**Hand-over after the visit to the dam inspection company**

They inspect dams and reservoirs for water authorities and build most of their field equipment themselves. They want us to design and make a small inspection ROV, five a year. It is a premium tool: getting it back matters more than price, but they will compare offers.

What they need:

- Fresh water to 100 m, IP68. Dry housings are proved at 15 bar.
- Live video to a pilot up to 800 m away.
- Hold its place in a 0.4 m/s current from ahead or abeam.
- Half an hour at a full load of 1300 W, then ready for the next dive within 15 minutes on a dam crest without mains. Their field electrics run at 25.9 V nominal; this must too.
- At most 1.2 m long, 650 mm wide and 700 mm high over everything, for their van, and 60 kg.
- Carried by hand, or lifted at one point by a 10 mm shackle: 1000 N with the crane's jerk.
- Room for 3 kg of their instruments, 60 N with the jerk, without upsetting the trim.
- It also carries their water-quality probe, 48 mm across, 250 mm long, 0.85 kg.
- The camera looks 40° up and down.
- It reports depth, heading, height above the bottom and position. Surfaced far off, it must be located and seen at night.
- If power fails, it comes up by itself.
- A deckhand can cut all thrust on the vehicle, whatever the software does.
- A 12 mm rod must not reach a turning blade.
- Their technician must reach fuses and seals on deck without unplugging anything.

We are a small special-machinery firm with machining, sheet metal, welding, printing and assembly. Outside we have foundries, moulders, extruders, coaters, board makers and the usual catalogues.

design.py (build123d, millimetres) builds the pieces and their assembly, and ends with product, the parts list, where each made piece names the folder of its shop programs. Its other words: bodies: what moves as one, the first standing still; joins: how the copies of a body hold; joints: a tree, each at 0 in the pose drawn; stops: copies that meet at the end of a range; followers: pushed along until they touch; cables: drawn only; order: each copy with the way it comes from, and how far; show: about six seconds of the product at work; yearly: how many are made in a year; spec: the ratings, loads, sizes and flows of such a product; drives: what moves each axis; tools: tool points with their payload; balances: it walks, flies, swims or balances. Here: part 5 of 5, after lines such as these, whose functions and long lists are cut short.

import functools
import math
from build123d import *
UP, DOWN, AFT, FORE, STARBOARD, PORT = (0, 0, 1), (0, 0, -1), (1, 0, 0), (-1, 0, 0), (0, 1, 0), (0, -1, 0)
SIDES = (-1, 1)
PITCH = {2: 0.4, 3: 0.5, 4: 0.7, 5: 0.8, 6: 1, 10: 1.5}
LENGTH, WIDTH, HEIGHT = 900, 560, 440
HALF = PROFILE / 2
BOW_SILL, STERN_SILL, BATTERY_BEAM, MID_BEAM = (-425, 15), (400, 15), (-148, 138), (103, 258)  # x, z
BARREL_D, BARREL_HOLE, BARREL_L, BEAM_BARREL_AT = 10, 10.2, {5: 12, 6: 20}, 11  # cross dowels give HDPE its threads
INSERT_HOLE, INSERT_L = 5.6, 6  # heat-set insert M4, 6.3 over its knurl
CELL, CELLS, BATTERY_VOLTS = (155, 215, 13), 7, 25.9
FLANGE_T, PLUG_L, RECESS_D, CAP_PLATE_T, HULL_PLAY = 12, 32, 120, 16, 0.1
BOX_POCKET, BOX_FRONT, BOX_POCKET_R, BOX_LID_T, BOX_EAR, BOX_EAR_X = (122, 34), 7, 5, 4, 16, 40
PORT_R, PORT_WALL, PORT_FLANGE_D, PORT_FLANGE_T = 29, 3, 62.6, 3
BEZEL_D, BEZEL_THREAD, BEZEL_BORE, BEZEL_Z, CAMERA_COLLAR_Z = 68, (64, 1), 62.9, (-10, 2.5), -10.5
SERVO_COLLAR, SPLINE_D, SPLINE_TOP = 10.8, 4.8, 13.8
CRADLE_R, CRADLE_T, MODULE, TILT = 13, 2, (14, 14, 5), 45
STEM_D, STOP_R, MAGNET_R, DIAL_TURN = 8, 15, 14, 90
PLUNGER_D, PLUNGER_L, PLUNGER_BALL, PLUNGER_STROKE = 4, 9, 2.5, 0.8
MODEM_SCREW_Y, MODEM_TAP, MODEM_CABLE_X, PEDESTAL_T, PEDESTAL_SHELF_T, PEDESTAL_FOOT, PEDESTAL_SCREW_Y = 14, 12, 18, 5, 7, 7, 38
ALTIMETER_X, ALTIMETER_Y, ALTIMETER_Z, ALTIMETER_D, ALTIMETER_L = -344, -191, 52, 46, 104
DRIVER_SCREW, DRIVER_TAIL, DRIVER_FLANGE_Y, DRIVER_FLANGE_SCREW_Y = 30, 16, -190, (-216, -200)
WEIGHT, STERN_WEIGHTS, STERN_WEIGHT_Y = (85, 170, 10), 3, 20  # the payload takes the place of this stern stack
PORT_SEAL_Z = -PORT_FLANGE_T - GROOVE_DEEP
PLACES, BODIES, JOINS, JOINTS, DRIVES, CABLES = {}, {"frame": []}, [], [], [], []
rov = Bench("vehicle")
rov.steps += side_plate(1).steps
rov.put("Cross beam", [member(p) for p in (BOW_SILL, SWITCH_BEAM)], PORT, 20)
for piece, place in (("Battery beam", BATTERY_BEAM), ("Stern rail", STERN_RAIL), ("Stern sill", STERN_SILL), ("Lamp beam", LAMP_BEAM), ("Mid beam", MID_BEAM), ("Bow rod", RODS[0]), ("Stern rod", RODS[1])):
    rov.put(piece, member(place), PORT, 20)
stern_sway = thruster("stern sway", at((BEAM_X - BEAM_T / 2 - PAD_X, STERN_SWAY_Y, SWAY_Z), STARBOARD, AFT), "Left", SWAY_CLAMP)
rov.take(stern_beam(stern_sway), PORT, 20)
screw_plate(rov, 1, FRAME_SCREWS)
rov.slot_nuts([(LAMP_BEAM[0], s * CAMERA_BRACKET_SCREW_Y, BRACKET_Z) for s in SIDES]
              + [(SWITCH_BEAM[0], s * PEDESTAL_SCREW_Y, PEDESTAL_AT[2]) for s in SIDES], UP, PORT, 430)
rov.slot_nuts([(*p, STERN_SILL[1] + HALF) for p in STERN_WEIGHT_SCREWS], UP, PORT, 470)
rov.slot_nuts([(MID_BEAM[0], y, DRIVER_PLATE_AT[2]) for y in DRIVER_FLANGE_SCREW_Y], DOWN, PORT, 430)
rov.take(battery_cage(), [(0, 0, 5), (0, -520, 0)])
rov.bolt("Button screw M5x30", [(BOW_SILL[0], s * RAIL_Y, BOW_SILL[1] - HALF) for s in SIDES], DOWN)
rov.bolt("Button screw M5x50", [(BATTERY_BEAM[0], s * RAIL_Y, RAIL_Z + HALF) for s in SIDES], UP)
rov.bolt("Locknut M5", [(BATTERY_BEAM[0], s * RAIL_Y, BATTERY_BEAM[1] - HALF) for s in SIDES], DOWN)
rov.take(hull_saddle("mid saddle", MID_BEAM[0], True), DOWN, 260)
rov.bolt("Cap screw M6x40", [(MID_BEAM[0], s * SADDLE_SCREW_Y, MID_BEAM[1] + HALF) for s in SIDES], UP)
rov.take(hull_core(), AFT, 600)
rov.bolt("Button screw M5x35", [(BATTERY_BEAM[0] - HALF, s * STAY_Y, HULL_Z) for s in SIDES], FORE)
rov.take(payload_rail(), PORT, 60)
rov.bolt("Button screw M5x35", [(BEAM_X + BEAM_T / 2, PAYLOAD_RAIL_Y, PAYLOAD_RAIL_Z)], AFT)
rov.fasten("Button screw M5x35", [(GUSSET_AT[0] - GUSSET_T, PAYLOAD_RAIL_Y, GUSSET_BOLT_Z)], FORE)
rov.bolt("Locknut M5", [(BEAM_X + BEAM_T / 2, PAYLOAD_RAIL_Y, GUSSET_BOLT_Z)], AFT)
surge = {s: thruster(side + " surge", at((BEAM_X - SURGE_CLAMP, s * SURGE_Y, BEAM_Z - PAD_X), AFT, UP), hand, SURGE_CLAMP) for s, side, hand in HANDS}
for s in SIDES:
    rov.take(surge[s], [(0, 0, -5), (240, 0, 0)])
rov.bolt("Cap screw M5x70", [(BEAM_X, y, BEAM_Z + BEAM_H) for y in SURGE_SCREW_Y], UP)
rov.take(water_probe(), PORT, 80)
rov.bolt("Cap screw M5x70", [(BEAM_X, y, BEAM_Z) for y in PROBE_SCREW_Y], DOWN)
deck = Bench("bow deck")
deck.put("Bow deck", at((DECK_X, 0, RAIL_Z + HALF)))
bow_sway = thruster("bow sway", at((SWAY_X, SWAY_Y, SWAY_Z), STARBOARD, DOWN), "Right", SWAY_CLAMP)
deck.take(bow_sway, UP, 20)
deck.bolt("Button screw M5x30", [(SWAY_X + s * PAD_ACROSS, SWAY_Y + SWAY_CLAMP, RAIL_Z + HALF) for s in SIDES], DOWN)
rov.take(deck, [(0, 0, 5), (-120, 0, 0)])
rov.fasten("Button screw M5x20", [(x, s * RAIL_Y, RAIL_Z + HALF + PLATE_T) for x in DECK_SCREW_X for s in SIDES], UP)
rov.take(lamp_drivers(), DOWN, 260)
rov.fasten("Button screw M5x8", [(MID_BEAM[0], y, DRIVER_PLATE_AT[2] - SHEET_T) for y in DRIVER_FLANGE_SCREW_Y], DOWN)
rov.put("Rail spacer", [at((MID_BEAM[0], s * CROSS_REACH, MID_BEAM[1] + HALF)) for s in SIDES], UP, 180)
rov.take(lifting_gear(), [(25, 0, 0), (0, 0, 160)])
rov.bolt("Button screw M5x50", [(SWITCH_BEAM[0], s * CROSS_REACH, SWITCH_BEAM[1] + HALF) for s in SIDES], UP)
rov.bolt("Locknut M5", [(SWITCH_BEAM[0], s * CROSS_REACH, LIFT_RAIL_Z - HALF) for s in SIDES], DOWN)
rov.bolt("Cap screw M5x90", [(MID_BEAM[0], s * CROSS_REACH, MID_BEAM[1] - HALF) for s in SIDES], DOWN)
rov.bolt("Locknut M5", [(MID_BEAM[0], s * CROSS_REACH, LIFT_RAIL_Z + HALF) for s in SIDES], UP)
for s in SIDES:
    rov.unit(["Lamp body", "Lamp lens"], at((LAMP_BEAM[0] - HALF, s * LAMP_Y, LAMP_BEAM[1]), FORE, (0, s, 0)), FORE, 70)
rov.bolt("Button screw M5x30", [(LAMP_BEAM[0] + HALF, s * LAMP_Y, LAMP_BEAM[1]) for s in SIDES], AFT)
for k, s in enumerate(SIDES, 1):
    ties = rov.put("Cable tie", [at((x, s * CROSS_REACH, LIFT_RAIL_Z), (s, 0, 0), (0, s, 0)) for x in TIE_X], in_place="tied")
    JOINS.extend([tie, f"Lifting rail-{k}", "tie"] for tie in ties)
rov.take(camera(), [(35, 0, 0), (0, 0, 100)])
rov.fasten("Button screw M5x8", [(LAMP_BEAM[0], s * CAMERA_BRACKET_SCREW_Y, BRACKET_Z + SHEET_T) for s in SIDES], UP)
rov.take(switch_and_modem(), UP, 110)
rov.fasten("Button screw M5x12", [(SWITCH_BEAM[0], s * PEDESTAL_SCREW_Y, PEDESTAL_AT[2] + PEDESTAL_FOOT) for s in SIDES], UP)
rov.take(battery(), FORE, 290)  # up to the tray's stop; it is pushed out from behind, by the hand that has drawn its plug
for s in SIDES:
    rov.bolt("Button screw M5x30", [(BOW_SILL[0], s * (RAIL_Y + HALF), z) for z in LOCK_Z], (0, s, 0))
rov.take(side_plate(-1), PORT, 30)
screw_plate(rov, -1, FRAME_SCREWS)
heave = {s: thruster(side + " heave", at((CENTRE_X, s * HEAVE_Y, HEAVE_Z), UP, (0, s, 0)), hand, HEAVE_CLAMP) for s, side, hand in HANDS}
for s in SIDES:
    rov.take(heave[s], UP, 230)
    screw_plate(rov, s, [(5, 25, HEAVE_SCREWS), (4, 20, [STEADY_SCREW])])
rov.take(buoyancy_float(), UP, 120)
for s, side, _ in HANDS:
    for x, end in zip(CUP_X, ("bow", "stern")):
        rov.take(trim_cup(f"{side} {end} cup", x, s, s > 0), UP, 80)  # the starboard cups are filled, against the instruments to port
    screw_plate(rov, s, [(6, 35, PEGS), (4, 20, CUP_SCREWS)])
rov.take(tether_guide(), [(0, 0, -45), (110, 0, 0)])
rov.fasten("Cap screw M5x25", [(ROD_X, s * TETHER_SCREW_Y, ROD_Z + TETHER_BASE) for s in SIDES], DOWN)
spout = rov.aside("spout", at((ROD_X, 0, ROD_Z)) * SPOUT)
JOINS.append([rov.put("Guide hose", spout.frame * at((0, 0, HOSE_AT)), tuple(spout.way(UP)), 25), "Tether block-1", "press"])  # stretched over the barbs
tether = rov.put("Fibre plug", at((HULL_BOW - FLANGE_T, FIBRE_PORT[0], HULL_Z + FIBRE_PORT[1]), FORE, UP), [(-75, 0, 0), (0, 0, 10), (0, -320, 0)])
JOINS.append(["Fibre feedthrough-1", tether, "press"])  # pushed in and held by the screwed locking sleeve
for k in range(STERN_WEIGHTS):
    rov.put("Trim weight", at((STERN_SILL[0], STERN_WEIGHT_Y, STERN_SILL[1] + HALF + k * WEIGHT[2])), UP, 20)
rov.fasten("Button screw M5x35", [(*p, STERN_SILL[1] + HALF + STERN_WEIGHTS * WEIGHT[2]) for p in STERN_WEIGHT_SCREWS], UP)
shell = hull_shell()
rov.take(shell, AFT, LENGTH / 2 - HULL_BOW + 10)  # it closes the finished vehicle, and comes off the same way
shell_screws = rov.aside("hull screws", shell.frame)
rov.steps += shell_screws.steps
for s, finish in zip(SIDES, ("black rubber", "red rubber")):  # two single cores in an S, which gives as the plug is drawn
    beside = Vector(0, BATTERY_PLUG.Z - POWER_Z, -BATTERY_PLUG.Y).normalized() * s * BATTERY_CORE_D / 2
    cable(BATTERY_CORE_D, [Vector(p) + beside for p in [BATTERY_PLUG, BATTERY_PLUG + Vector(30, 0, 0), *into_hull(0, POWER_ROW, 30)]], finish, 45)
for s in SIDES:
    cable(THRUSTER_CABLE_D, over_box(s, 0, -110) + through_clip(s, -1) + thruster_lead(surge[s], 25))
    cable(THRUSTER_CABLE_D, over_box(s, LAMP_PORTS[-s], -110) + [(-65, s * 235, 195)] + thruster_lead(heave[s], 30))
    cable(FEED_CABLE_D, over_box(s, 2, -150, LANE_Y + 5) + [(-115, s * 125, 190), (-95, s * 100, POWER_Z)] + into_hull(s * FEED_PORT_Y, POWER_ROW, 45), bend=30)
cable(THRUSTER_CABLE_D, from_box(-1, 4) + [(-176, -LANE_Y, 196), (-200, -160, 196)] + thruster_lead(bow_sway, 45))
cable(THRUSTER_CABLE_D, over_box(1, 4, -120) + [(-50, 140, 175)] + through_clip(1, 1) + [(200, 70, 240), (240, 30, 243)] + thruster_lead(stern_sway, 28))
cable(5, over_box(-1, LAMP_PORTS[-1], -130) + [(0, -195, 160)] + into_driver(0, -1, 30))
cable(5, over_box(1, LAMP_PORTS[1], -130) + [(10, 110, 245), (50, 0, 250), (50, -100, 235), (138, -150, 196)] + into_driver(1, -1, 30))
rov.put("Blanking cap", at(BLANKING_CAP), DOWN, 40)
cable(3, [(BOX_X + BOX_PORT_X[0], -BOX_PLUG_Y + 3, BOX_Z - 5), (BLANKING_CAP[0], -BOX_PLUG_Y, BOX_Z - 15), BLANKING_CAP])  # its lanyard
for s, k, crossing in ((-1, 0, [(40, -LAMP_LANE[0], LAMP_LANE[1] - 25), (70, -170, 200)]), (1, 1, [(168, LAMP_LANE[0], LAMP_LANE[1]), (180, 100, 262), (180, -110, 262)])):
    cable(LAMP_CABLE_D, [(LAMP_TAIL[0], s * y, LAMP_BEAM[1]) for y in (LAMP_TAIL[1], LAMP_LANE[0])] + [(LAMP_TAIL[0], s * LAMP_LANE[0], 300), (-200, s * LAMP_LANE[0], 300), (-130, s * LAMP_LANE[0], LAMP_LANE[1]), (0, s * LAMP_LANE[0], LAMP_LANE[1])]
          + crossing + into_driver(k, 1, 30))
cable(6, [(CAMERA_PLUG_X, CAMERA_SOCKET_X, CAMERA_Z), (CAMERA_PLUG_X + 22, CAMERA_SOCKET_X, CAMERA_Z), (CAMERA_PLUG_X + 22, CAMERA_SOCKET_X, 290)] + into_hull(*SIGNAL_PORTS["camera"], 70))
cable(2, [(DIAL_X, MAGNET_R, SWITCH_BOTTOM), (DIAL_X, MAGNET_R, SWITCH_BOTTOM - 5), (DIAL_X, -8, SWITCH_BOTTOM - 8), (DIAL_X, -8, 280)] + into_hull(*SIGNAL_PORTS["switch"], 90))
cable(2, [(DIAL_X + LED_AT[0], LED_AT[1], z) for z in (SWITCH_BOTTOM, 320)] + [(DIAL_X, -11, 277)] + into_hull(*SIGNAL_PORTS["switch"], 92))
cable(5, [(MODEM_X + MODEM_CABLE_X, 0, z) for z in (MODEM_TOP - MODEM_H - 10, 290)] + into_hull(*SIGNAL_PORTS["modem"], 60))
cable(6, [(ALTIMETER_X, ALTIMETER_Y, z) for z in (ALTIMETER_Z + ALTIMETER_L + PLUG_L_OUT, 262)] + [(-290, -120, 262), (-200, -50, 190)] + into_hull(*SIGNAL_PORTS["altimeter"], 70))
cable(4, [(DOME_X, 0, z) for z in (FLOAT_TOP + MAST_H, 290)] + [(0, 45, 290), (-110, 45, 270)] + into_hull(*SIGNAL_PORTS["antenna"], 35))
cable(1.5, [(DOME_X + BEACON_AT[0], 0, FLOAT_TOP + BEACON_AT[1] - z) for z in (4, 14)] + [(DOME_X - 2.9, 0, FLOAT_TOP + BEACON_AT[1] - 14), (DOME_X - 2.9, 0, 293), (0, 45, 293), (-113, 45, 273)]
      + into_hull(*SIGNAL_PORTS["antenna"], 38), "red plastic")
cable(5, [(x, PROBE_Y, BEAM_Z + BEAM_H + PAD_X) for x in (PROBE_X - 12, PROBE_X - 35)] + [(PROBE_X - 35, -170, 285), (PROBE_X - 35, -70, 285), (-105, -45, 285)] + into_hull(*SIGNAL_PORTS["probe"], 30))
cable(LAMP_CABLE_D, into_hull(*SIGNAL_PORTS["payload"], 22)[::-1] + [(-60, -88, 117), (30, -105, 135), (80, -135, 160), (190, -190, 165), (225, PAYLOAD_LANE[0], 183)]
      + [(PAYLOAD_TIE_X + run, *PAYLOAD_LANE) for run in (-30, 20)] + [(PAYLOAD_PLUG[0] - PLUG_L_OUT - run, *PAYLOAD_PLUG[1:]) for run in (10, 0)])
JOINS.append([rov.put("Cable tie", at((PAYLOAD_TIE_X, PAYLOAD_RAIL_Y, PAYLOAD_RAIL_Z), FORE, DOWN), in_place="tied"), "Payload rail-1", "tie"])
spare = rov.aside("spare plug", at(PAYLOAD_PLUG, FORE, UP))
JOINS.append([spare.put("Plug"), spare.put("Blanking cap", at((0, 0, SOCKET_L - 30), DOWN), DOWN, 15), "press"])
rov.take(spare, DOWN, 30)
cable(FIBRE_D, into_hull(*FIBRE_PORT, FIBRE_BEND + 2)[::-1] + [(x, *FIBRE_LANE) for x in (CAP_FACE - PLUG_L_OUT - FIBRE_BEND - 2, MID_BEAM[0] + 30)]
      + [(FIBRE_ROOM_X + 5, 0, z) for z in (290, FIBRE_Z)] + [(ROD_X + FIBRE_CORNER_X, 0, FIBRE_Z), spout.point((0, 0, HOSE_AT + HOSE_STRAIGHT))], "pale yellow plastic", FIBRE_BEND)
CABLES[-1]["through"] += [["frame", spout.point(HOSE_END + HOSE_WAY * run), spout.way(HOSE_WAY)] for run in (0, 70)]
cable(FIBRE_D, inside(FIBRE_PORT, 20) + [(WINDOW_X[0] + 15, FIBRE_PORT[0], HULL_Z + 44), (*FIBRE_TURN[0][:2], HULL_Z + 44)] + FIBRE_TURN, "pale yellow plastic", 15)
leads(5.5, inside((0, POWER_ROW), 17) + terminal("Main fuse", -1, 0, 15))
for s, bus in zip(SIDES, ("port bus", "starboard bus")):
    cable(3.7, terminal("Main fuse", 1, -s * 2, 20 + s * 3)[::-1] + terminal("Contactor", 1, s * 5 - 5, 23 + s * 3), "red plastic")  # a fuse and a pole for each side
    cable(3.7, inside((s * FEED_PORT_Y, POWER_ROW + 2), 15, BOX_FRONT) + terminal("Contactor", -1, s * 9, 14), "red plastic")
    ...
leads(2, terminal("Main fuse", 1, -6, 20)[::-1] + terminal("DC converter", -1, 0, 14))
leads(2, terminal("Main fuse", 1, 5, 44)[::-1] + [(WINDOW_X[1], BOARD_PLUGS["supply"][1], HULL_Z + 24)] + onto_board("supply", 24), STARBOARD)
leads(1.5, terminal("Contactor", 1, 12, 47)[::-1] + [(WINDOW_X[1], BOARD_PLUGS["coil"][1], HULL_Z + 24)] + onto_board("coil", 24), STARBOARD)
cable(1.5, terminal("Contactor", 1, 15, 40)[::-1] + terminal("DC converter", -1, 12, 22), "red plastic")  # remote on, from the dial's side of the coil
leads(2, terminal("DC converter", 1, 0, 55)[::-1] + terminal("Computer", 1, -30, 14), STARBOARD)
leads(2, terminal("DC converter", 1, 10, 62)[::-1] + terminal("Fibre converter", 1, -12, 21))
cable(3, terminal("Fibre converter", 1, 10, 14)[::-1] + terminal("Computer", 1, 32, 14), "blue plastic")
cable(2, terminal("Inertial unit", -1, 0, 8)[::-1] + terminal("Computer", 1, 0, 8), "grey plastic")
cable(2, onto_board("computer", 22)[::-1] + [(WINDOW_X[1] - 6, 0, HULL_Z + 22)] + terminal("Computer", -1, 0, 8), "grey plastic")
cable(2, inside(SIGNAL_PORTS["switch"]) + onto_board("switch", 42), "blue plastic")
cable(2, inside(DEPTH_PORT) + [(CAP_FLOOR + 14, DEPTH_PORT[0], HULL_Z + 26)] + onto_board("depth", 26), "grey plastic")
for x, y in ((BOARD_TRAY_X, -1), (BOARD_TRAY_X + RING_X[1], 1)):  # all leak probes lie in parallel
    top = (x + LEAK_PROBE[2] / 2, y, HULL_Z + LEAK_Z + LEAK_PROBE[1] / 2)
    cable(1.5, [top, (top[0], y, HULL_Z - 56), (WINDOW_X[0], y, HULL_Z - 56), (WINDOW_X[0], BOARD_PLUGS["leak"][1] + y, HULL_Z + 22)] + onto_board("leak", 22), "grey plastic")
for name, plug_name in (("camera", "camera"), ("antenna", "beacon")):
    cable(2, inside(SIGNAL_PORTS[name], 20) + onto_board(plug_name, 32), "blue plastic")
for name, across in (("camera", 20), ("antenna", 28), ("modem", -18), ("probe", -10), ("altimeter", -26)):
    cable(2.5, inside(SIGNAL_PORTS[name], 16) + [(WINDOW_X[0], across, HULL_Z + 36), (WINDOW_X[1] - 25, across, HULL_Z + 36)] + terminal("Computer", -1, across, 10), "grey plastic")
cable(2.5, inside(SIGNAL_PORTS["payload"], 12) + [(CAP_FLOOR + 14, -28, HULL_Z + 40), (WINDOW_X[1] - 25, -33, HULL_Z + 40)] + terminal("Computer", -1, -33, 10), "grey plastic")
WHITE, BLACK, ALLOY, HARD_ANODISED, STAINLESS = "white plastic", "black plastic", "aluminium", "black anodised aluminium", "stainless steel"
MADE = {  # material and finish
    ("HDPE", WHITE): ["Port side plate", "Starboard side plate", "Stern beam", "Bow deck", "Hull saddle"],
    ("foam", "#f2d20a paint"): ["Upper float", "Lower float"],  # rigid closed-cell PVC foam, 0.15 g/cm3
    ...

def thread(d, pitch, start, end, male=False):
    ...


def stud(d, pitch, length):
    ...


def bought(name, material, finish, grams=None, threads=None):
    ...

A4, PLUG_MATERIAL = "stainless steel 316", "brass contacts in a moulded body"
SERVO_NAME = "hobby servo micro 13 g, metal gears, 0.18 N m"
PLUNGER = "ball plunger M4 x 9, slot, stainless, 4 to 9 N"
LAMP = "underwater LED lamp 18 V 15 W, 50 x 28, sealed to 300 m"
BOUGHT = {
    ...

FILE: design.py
    "Lead grommet": bought("long grommet for a 5 mm hole, cable 3", "silicone", "black rubber", 0.3),
    "Motor controller": bought("sensorless brushless motor controller, round 36, 60 V 25 A, supply current limit 10 A, CAN, coated, with moisture sensor", "FR4", "green", 12),
    "Penetrator": bought("potted cable penetrator M10 x 1 with O-ring, cable 7", A4, "black rubber", 18, stud(10, 1, 12)),
    "Fibre feedthrough": bought("underwater optical bulkhead connector M10 x 1, single fibre, with O-ring and locking sleeve", A4, STAINLESS, 24, stud(10, 1, CAP_PLATE_T)),
    "Fibre plug": bought("underwater optical cable plug, single fibre, keyed, cable 2.5", "ceramic ferrule in a moulded body", "black rubber", 7),
    "Tether anchor": bought("potted anchor sleeve 8 x 14 for a 2.5 mm aramid tether, 1 kN", A4, STAINLESS, 4),
    "Anode": bought("sacrificial disc anode 40 x 12 for fresh water, M5", "magnesium", "grey zinc", 26),
    "Dome potting": bought("clear polyurethane potting compound", "polyurethane", "clear", 190),
    "Clocking pin": bought("ISO2338 5x16", A4, STAINLESS),
    "Plunger body": bought(PLUNGER, A4, STAINLESS, 0.67, stud(PLUNGER_D, 0.7, PLUNGER_L)),
    "Plunger ball": bought(PLUNGER, "stainless steel 440C, hardened", STAINLESS, 0.064),
    **{f"Cross dowel M{size}": bought(f"cross dowel barrel nut M{size}, {BARREL_D} x {length}, slotted, stainless", A4, STAINLESS, grams,
                                      [thread(size, PITCH[size], (-BARREL_D / 2, 0, -length / 2), (BARREL_D / 2, 0, -length / 2))]) for (size, length), grams in zip(BARREL_L.items(), (6, 10))},
    "Drive pin": bought("ISO2338 2x16", A4, STAINLESS),
    "Stop pin": bought("ISO2338 3x8", A4, STAINLESS),
    "Insert": bought("heat-set insert M4 x 6, knurl 6.3, for a 5.6 hole", "brass", "brass", 0.8, [thread(4, 0.7, (0, 0, 0), (0, 0, -INSERT_L))]),
    "Standoff": bought("STANDOFF M3x10", "stainless steel 303", STAINLESS),
    "Tapping screw": bought("TAPPING 2.2x9.5", A4, STAINLESS),
    "E-clip": bought("DIN6799 6", "stainless spring steel 301", STAINLESS),
    "Magnet": bought("MAGNET 6x3", "neodymium, epoxy coated", "nickel"),
    "Beacon LED": bought("LED 5", "epoxy", "red plastic"),
    "Slot nut": bought("T-slot nut for profile, slot 5, M5, drop-in with ball, stainless", A4, STAINLESS, 2.2, [thread(5, 0.8, (0, 0, 0.8), (0, 0, -3.7))]),
    "Large washer M5": bought("large washer ISO7093 M5, 15 x 1, stainless", A4, STAINLESS, 1.2),
    "Large washer M6": bought("large washer ISO7093 M6, 18 x 1.6, stainless", A4, STAINLESS, 2.8),
    "Corner bracket": bought("corner bracket 28 x 28 for profile 20 x 20, M5", "aluminium", ALLOY, 12),
    "P-clip": bought("P-clip 7 mm, band 12 wide, rubber-lined stainless steel, M5", A4, STAINLESS, 5),
    "Cable tie": {**bought("cable tie 3.6 x 140, nylon, 180 N", "pa66", BLACK, 0.7), "flexible": True},
    "Profile cap": bought("cover cap for profile 20 x 20", "PA6-GF30", BLACK, 1.3),
    "Socket": bought("wet-mate bulkhead connector M12 x 1 with O-ring and locking sleeve, 25 A, long thread", A4, "#c8321e plastic", 30, stud(12, 1, CAP_PLATE_T)),
    "Short socket": bought("wet-mate bulkhead connector M12 x 1 with O-ring and locking sleeve, 25 A, short thread", A4, "#c8321e plastic", 24, stud(12, 1, BOX_FRONT)),
    "Feed socket": bought("wet-mate bulkhead connector M14 x 1 with O-ring and locking sleeve, 60 A, short thread", A4, "#c8321e plastic", 34, stud(14, 1, BOX_FRONT)),
    "Power socket": bought("wet-mate bulkhead connector M20 x 1.5 with O-ring and locking sleeve, 125 A", A4, "#c8321e plastic", 75, stud(20, 1.5, CAP_PLATE_T)),
    "Plug": bought("wet-mate cable plug, keyed, 25 A", PLUG_MATERIAL, "black rubber", 10),
    "Blanking cap": bought("blanking cap for a wet-mate connector, on a lanyard", "rubber CR", "black rubber", 4),
    "Feed plug": bought("wet-mate cable plug, keyed, 60 A", PLUG_MATERIAL, "black rubber", 16),
    "Power plug": bought("wet-mate cable plug, keyed, 125 A", PLUG_MATERIAL, "black rubber", 30),
    "Screw plug": bought("screw plug M10 x 1 x 12 with O-ring and relief valve 0.35 bar, stainless", A4, STAINLESS, 10, stud(10, 1, 12)),
    "Cell": bought("lithium-polymer pouch cell 3.7 V 30 Ah, 13 x 155 x 215, pressure tolerant", "lithium polymer", ALLOY, 850),
    "Battery manager": bought("battery management and protection board 7S 100 A, with 80 A fuse, balancer and thermistor, potted", "FR4", "green", 160),
    "Computer": bought("embedded computer 12 V 10 W with heat sink, video encoder, Ethernet, eight serial ports with 5 V and 12 V supply", "aluminium", HARD_ANODISED, 190),
    "Inertial unit": bought("inertial measurement unit with compass, 5 V 0.3 W", "aluminium", "orange paint", 15),
    "Main fuse": bought("fuse block 58 V 100 A with two 40 A and two 5 A fuses and return bar", "PA6-GF30", BLACK, 45),
    "Contactor": bought("two-pole DC contactor 2 x 60 A with precharge, coil 18-36 V 2 W", "PBT-GF30", "grey plastic", 150),
    "DC converter": bought("DC-DC converter 18-36 V to 12 V 40 W with remote on input", "aluminium", HARD_ANODISED, 70),
    "Fibre converter": bought("Ethernet media converter, single fibre, 12 V 2 W", "aluminium", "blue paint", 80),
    "Leak probe": bought("leak sensor probe, self-adhesive", "FR4", "blue plastic", 1),
    "Depth sensor": bought("pressure and temperature sensor 30 bar, I2C, M10 x 1 with O-ring", A4, STAINLESS, 22, stud(10, 1, CAP_PLATE_T)),
    "Dome port": bought("acrylic dome port 58 x 3, flange 62.6", "acrylic", "clear", 20),
    "Servo case": bought(SERVO_NAME, "pa6, glass-filled", BLACK, 12.7),
    "Servo output": bought(SERVO_NAME, "brass", "brass", 0.7, [thread(2, 0.4, (0, 0, SPLINE_TOP), (0, 0, SPLINE_TOP - 4))]),
    "Camera module": bought("HD board camera 14 x 14, 12 V 1 W", "FR4", BLACK, 4),
    "Lamp body": bought(LAMP, "aluminium", HARD_ANODISED, 105, [thread(5, 0.8, (0, 0, 0), (0, 0, 13))]),
    "Lamp lens": bought(LAMP, "glass", "white glass", 18),
    "Lamp driver": bought("dimmable LED driver 18-60 V 20 W, CAN, potted in a finned case", "aluminium", "dark grey paint", 240,
                          [thread(4, 0.7, (0, s * DRIVER_SCREW, 0), (0, s * DRIVER_SCREW, 10)) for s in SIDES]),
    "Reed switch": bought("potted reed switch 6 x 11, 100 V 0.5 A", "PBT-GF30", BLACK, 1),
    "Status lamp": bought("potted indicator LED 6 x 28, 12-36 V 0.2 W", "epoxy", "pale blue plastic", 1),
    "Modem": bought("acoustic positioning modem 56 x 79, 12 V 4 W, sealed", "acetal (POM)", BLACK, 255,
                    [thread(4, 0.7, (0, s * MODEM_SCREW_Y, 0), (0, s * MODEM_SCREW_Y, MODEM_TAP)) for s in SIDES]),
    "Antenna": bought("satellite receiver with patch antenna 22 x 22, 5 V 0.2 W", "ceramic", "beige plastic", 12),
    "Altimeter": bought("acoustic altimeter 46 x 104, 12 V 2 W, sealed", "acetal (POM)", BLACK, 330, [thread(12, 1, (0, 0, ALTIMETER_L), (0, 0, ALTIMETER_L - 10))]),
    "Hose clamp": bought("worm-drive hose clamp 40-60, band 8", A4, STAINLESS, 14),
    "Water probe": bought("water quality probe 48 x 250, 12 V 1 W, sealed", A4, STAINLESS, 850),
    "Thumb screw": bought("knurled thumb screw M5 x 20, plastic knob 20 on a socket head", A4, BLACK, 6, stud(5, 0.8, 20)),
    "Guide hose": {**bought("silicone hose 24 x 28, 190 long", "silicone", "#e6e6dc clear plastic", 36), "flexible": True},
}
STANDARDS = {"Cap screw": "ISO4762", "Button screw": "ISO7380", "Countersunk screw": "ISO10642", "Set screw": "ISO4026", "Locknut": "ISO7040", "Washer": "ISO7089", "O-ring": "ORING"}
for piece in PLACES:
    kind, _, size = piece.rpartition(" ")
    if kind in STANDARDS:
        BOUGHT[piece] = bought(f"{STANDARDS[kind]} {size}", *(("rubber NBR", "black rubber") if kind == "O-ring" else (A4, STAINLESS)))
PIECES = {**{name: {"folder": name.lower().replace(" ", "_"), "material": material, "finish": finish} for (material, finish), names in MADE.items() for name in names}, **BOUGHT}
PIECES["Camera tube"]["threads"] = [thread(*BEZEL_THREAD, (0, 0, PORT_SEAL_Z), (0, 0, CAMERA_COLLAR_Z), True)]
PIECES["Port bezel"]["threads"] = [thread(*BEZEL_THREAD, (0, 0, BEZEL_Z[0]), (0, 0, -PORT_FLANGE_T))]


def run(turned_so_far, **turns):
    """Adds whole turns to the propellers' angles."""
    for name, count in turns.items():
        joint = name.replace("_", " ")
        turned_so_far[joint] = turned_so_far.get(joint, 0) + 360 * count
    return dict(turned_so_far)


ANGLES = {}
product = {
    "name": "Inspection ROV",
    "yearly": 5,
    "pieces": PIECES,
    "bodies": BODIES,
    "joins": JOINS,
    "joints": JOINTS,
    "stops": [{"joint": "power switch", "at": angle, "between": ["Stop pin-1", "Switch body-1"]} for angle in (0, DIAL_TURN)],
    "followers": [{"joint": "detent", "between": ["Plunger ball-1", "Switch dial-1"], "toward": -1}],
    "drives": DRIVES,
    "tools": [{"on": "Stern sill-1", "at": [STERN_SILL[0], STERN_WEIGHT_Y, STERN_SILL[1] + HALF], "payload_kg": 3}],
    # The stern stack weighs 29 N in water and 3 kg of steel 26 N, at the same place. The port rail takes instruments that weigh little in water.
    "balances": True,  # with oil and cables it weighs 51.0 kg and displaces 52.0 litres: 10 N of lift, 76 mm straight above the centre of gravity

    # Battery rail, 25.9 V (29.4 full), 30 Ah, 65 A at the most: cells > manager (100 A, 80 A fuse, thermistor) > 125 A connectors and two 10 mm2 cores > bow cap > fuse block.
    # Thruster rail, 25.9 V, for each side 25 A running and 31 A at the most: a 40 A fuse > a 60 A pole of the contactor, with precharge > 60 A connectors and a 10 mm feed
    #   (2 x 4 mm2, CAN and the pair of the box's leak probe) > distribution board, whose diode clamps at 53 V > a 15 A fuse, a 25 A connector and a 7 mm cable (2 x 1.5 mm2 and CAN) to each 60 V motor controller.
    #   A controller takes 8 A running and limits itself to 10 A; the 22 A of peak torque, at up to 1400 rpm, flow only in its 25 A bridge and the three phase leads.
    #   It reports the stator's thermistor and any moisture in its can over CAN.
    #   The port box feeds port surge, port heave, bow sway and the port lamp's driver; the starboard box the other three and the other driver. No brakes, no encoders.
    # Lamp rails, 18 V, 0.85 A each: 3 A fuse on the distribution board > lamp driver > 5 mm cable > lamp.
    # Sensor rail, 12 V, 3 A: 5 A branch fuse > DC converter > computer and fibre converter; the camera has the computer's video input.
    #   Modem, altimeter, water probe, satellite receiver, inertial unit, control board and payload lead have seven of its eight serial ports, each on its own cable.
    # Control rails, 5 V 1 A and 3.3 V 0.1 A: 5 A branch fuse > control board > tilt servo (in the camera's cable), beacon LED, depth sensor, four leak probes (two in the hull, one in each box), CAN.
    #   On the control board, supply (JST VH 2), coil (XH 2), servo (XH 3), dial (XH 4) and depth sensor (PH 4) each have a plug that fits no other socket.
    # Stop circuit: the dial's reed switch and the control board's transistor lie in series with the contactor's coil, so either cuts all thrusters;
    #   the status lamp lies across the coil. The dial also switches the DC converter; only the control board stays awake, until the battery is unplugged.
    # The tether, 2.5 across, holds one bend-insensitive fibre (G.657.B3) and carries no power.
    "cables": CABLES,
    "order": rov.steps,
    "show": [
        {"move": {"power switch": DIAL_TURN}, "seconds": 0.5},
        {"light": True, "seconds": 0.3},
        {"move": {**run(ANGLES, port_heave=-4, starboard_heave=4), "camera tilt": -TILT}, "seconds": 1.3, "steady": True},
        {"move": {**run(ANGLES, port_surge=-4, starboard_surge=4), "camera tilt": 0}, "seconds": 1.3, "steady": True},
        {"move": {**run(ANGLES, bow_sway=4, stern_sway=-4), "camera tilt": TILT}, "seconds": 1.3, "steady": True},
        {"move": {**run(ANGLES, bow_sway=4, stern_sway=4, port_surge=-4, starboard_surge=-4), "camera tilt": 0}, "seconds": 1.3, "steady": True},
        {"move": run(ANGLES, port_heave=3, starboard_heave=-3), "seconds": 0.8, "steady": True},
    ],
    "spec": {
        "size": [None, WIDTH, None],
        "grams": 45000,
        "volts": BATTERY_VOLTS, "watts": 1300, "ip": 68, "run_hours": 0.5,  # for fresh water, down to 100 m; each housing is proved at 15 bar
        "loads": [{"on": "Lifting pin-1", "newtons": 1000, "way": UP}, *[{"on": carrier, "newtons": 60, "way": DOWN} for carrier in ("Stern sill-1", "Payload rail-1")]],  # twice the weights, for the crane's jerk
    },
}
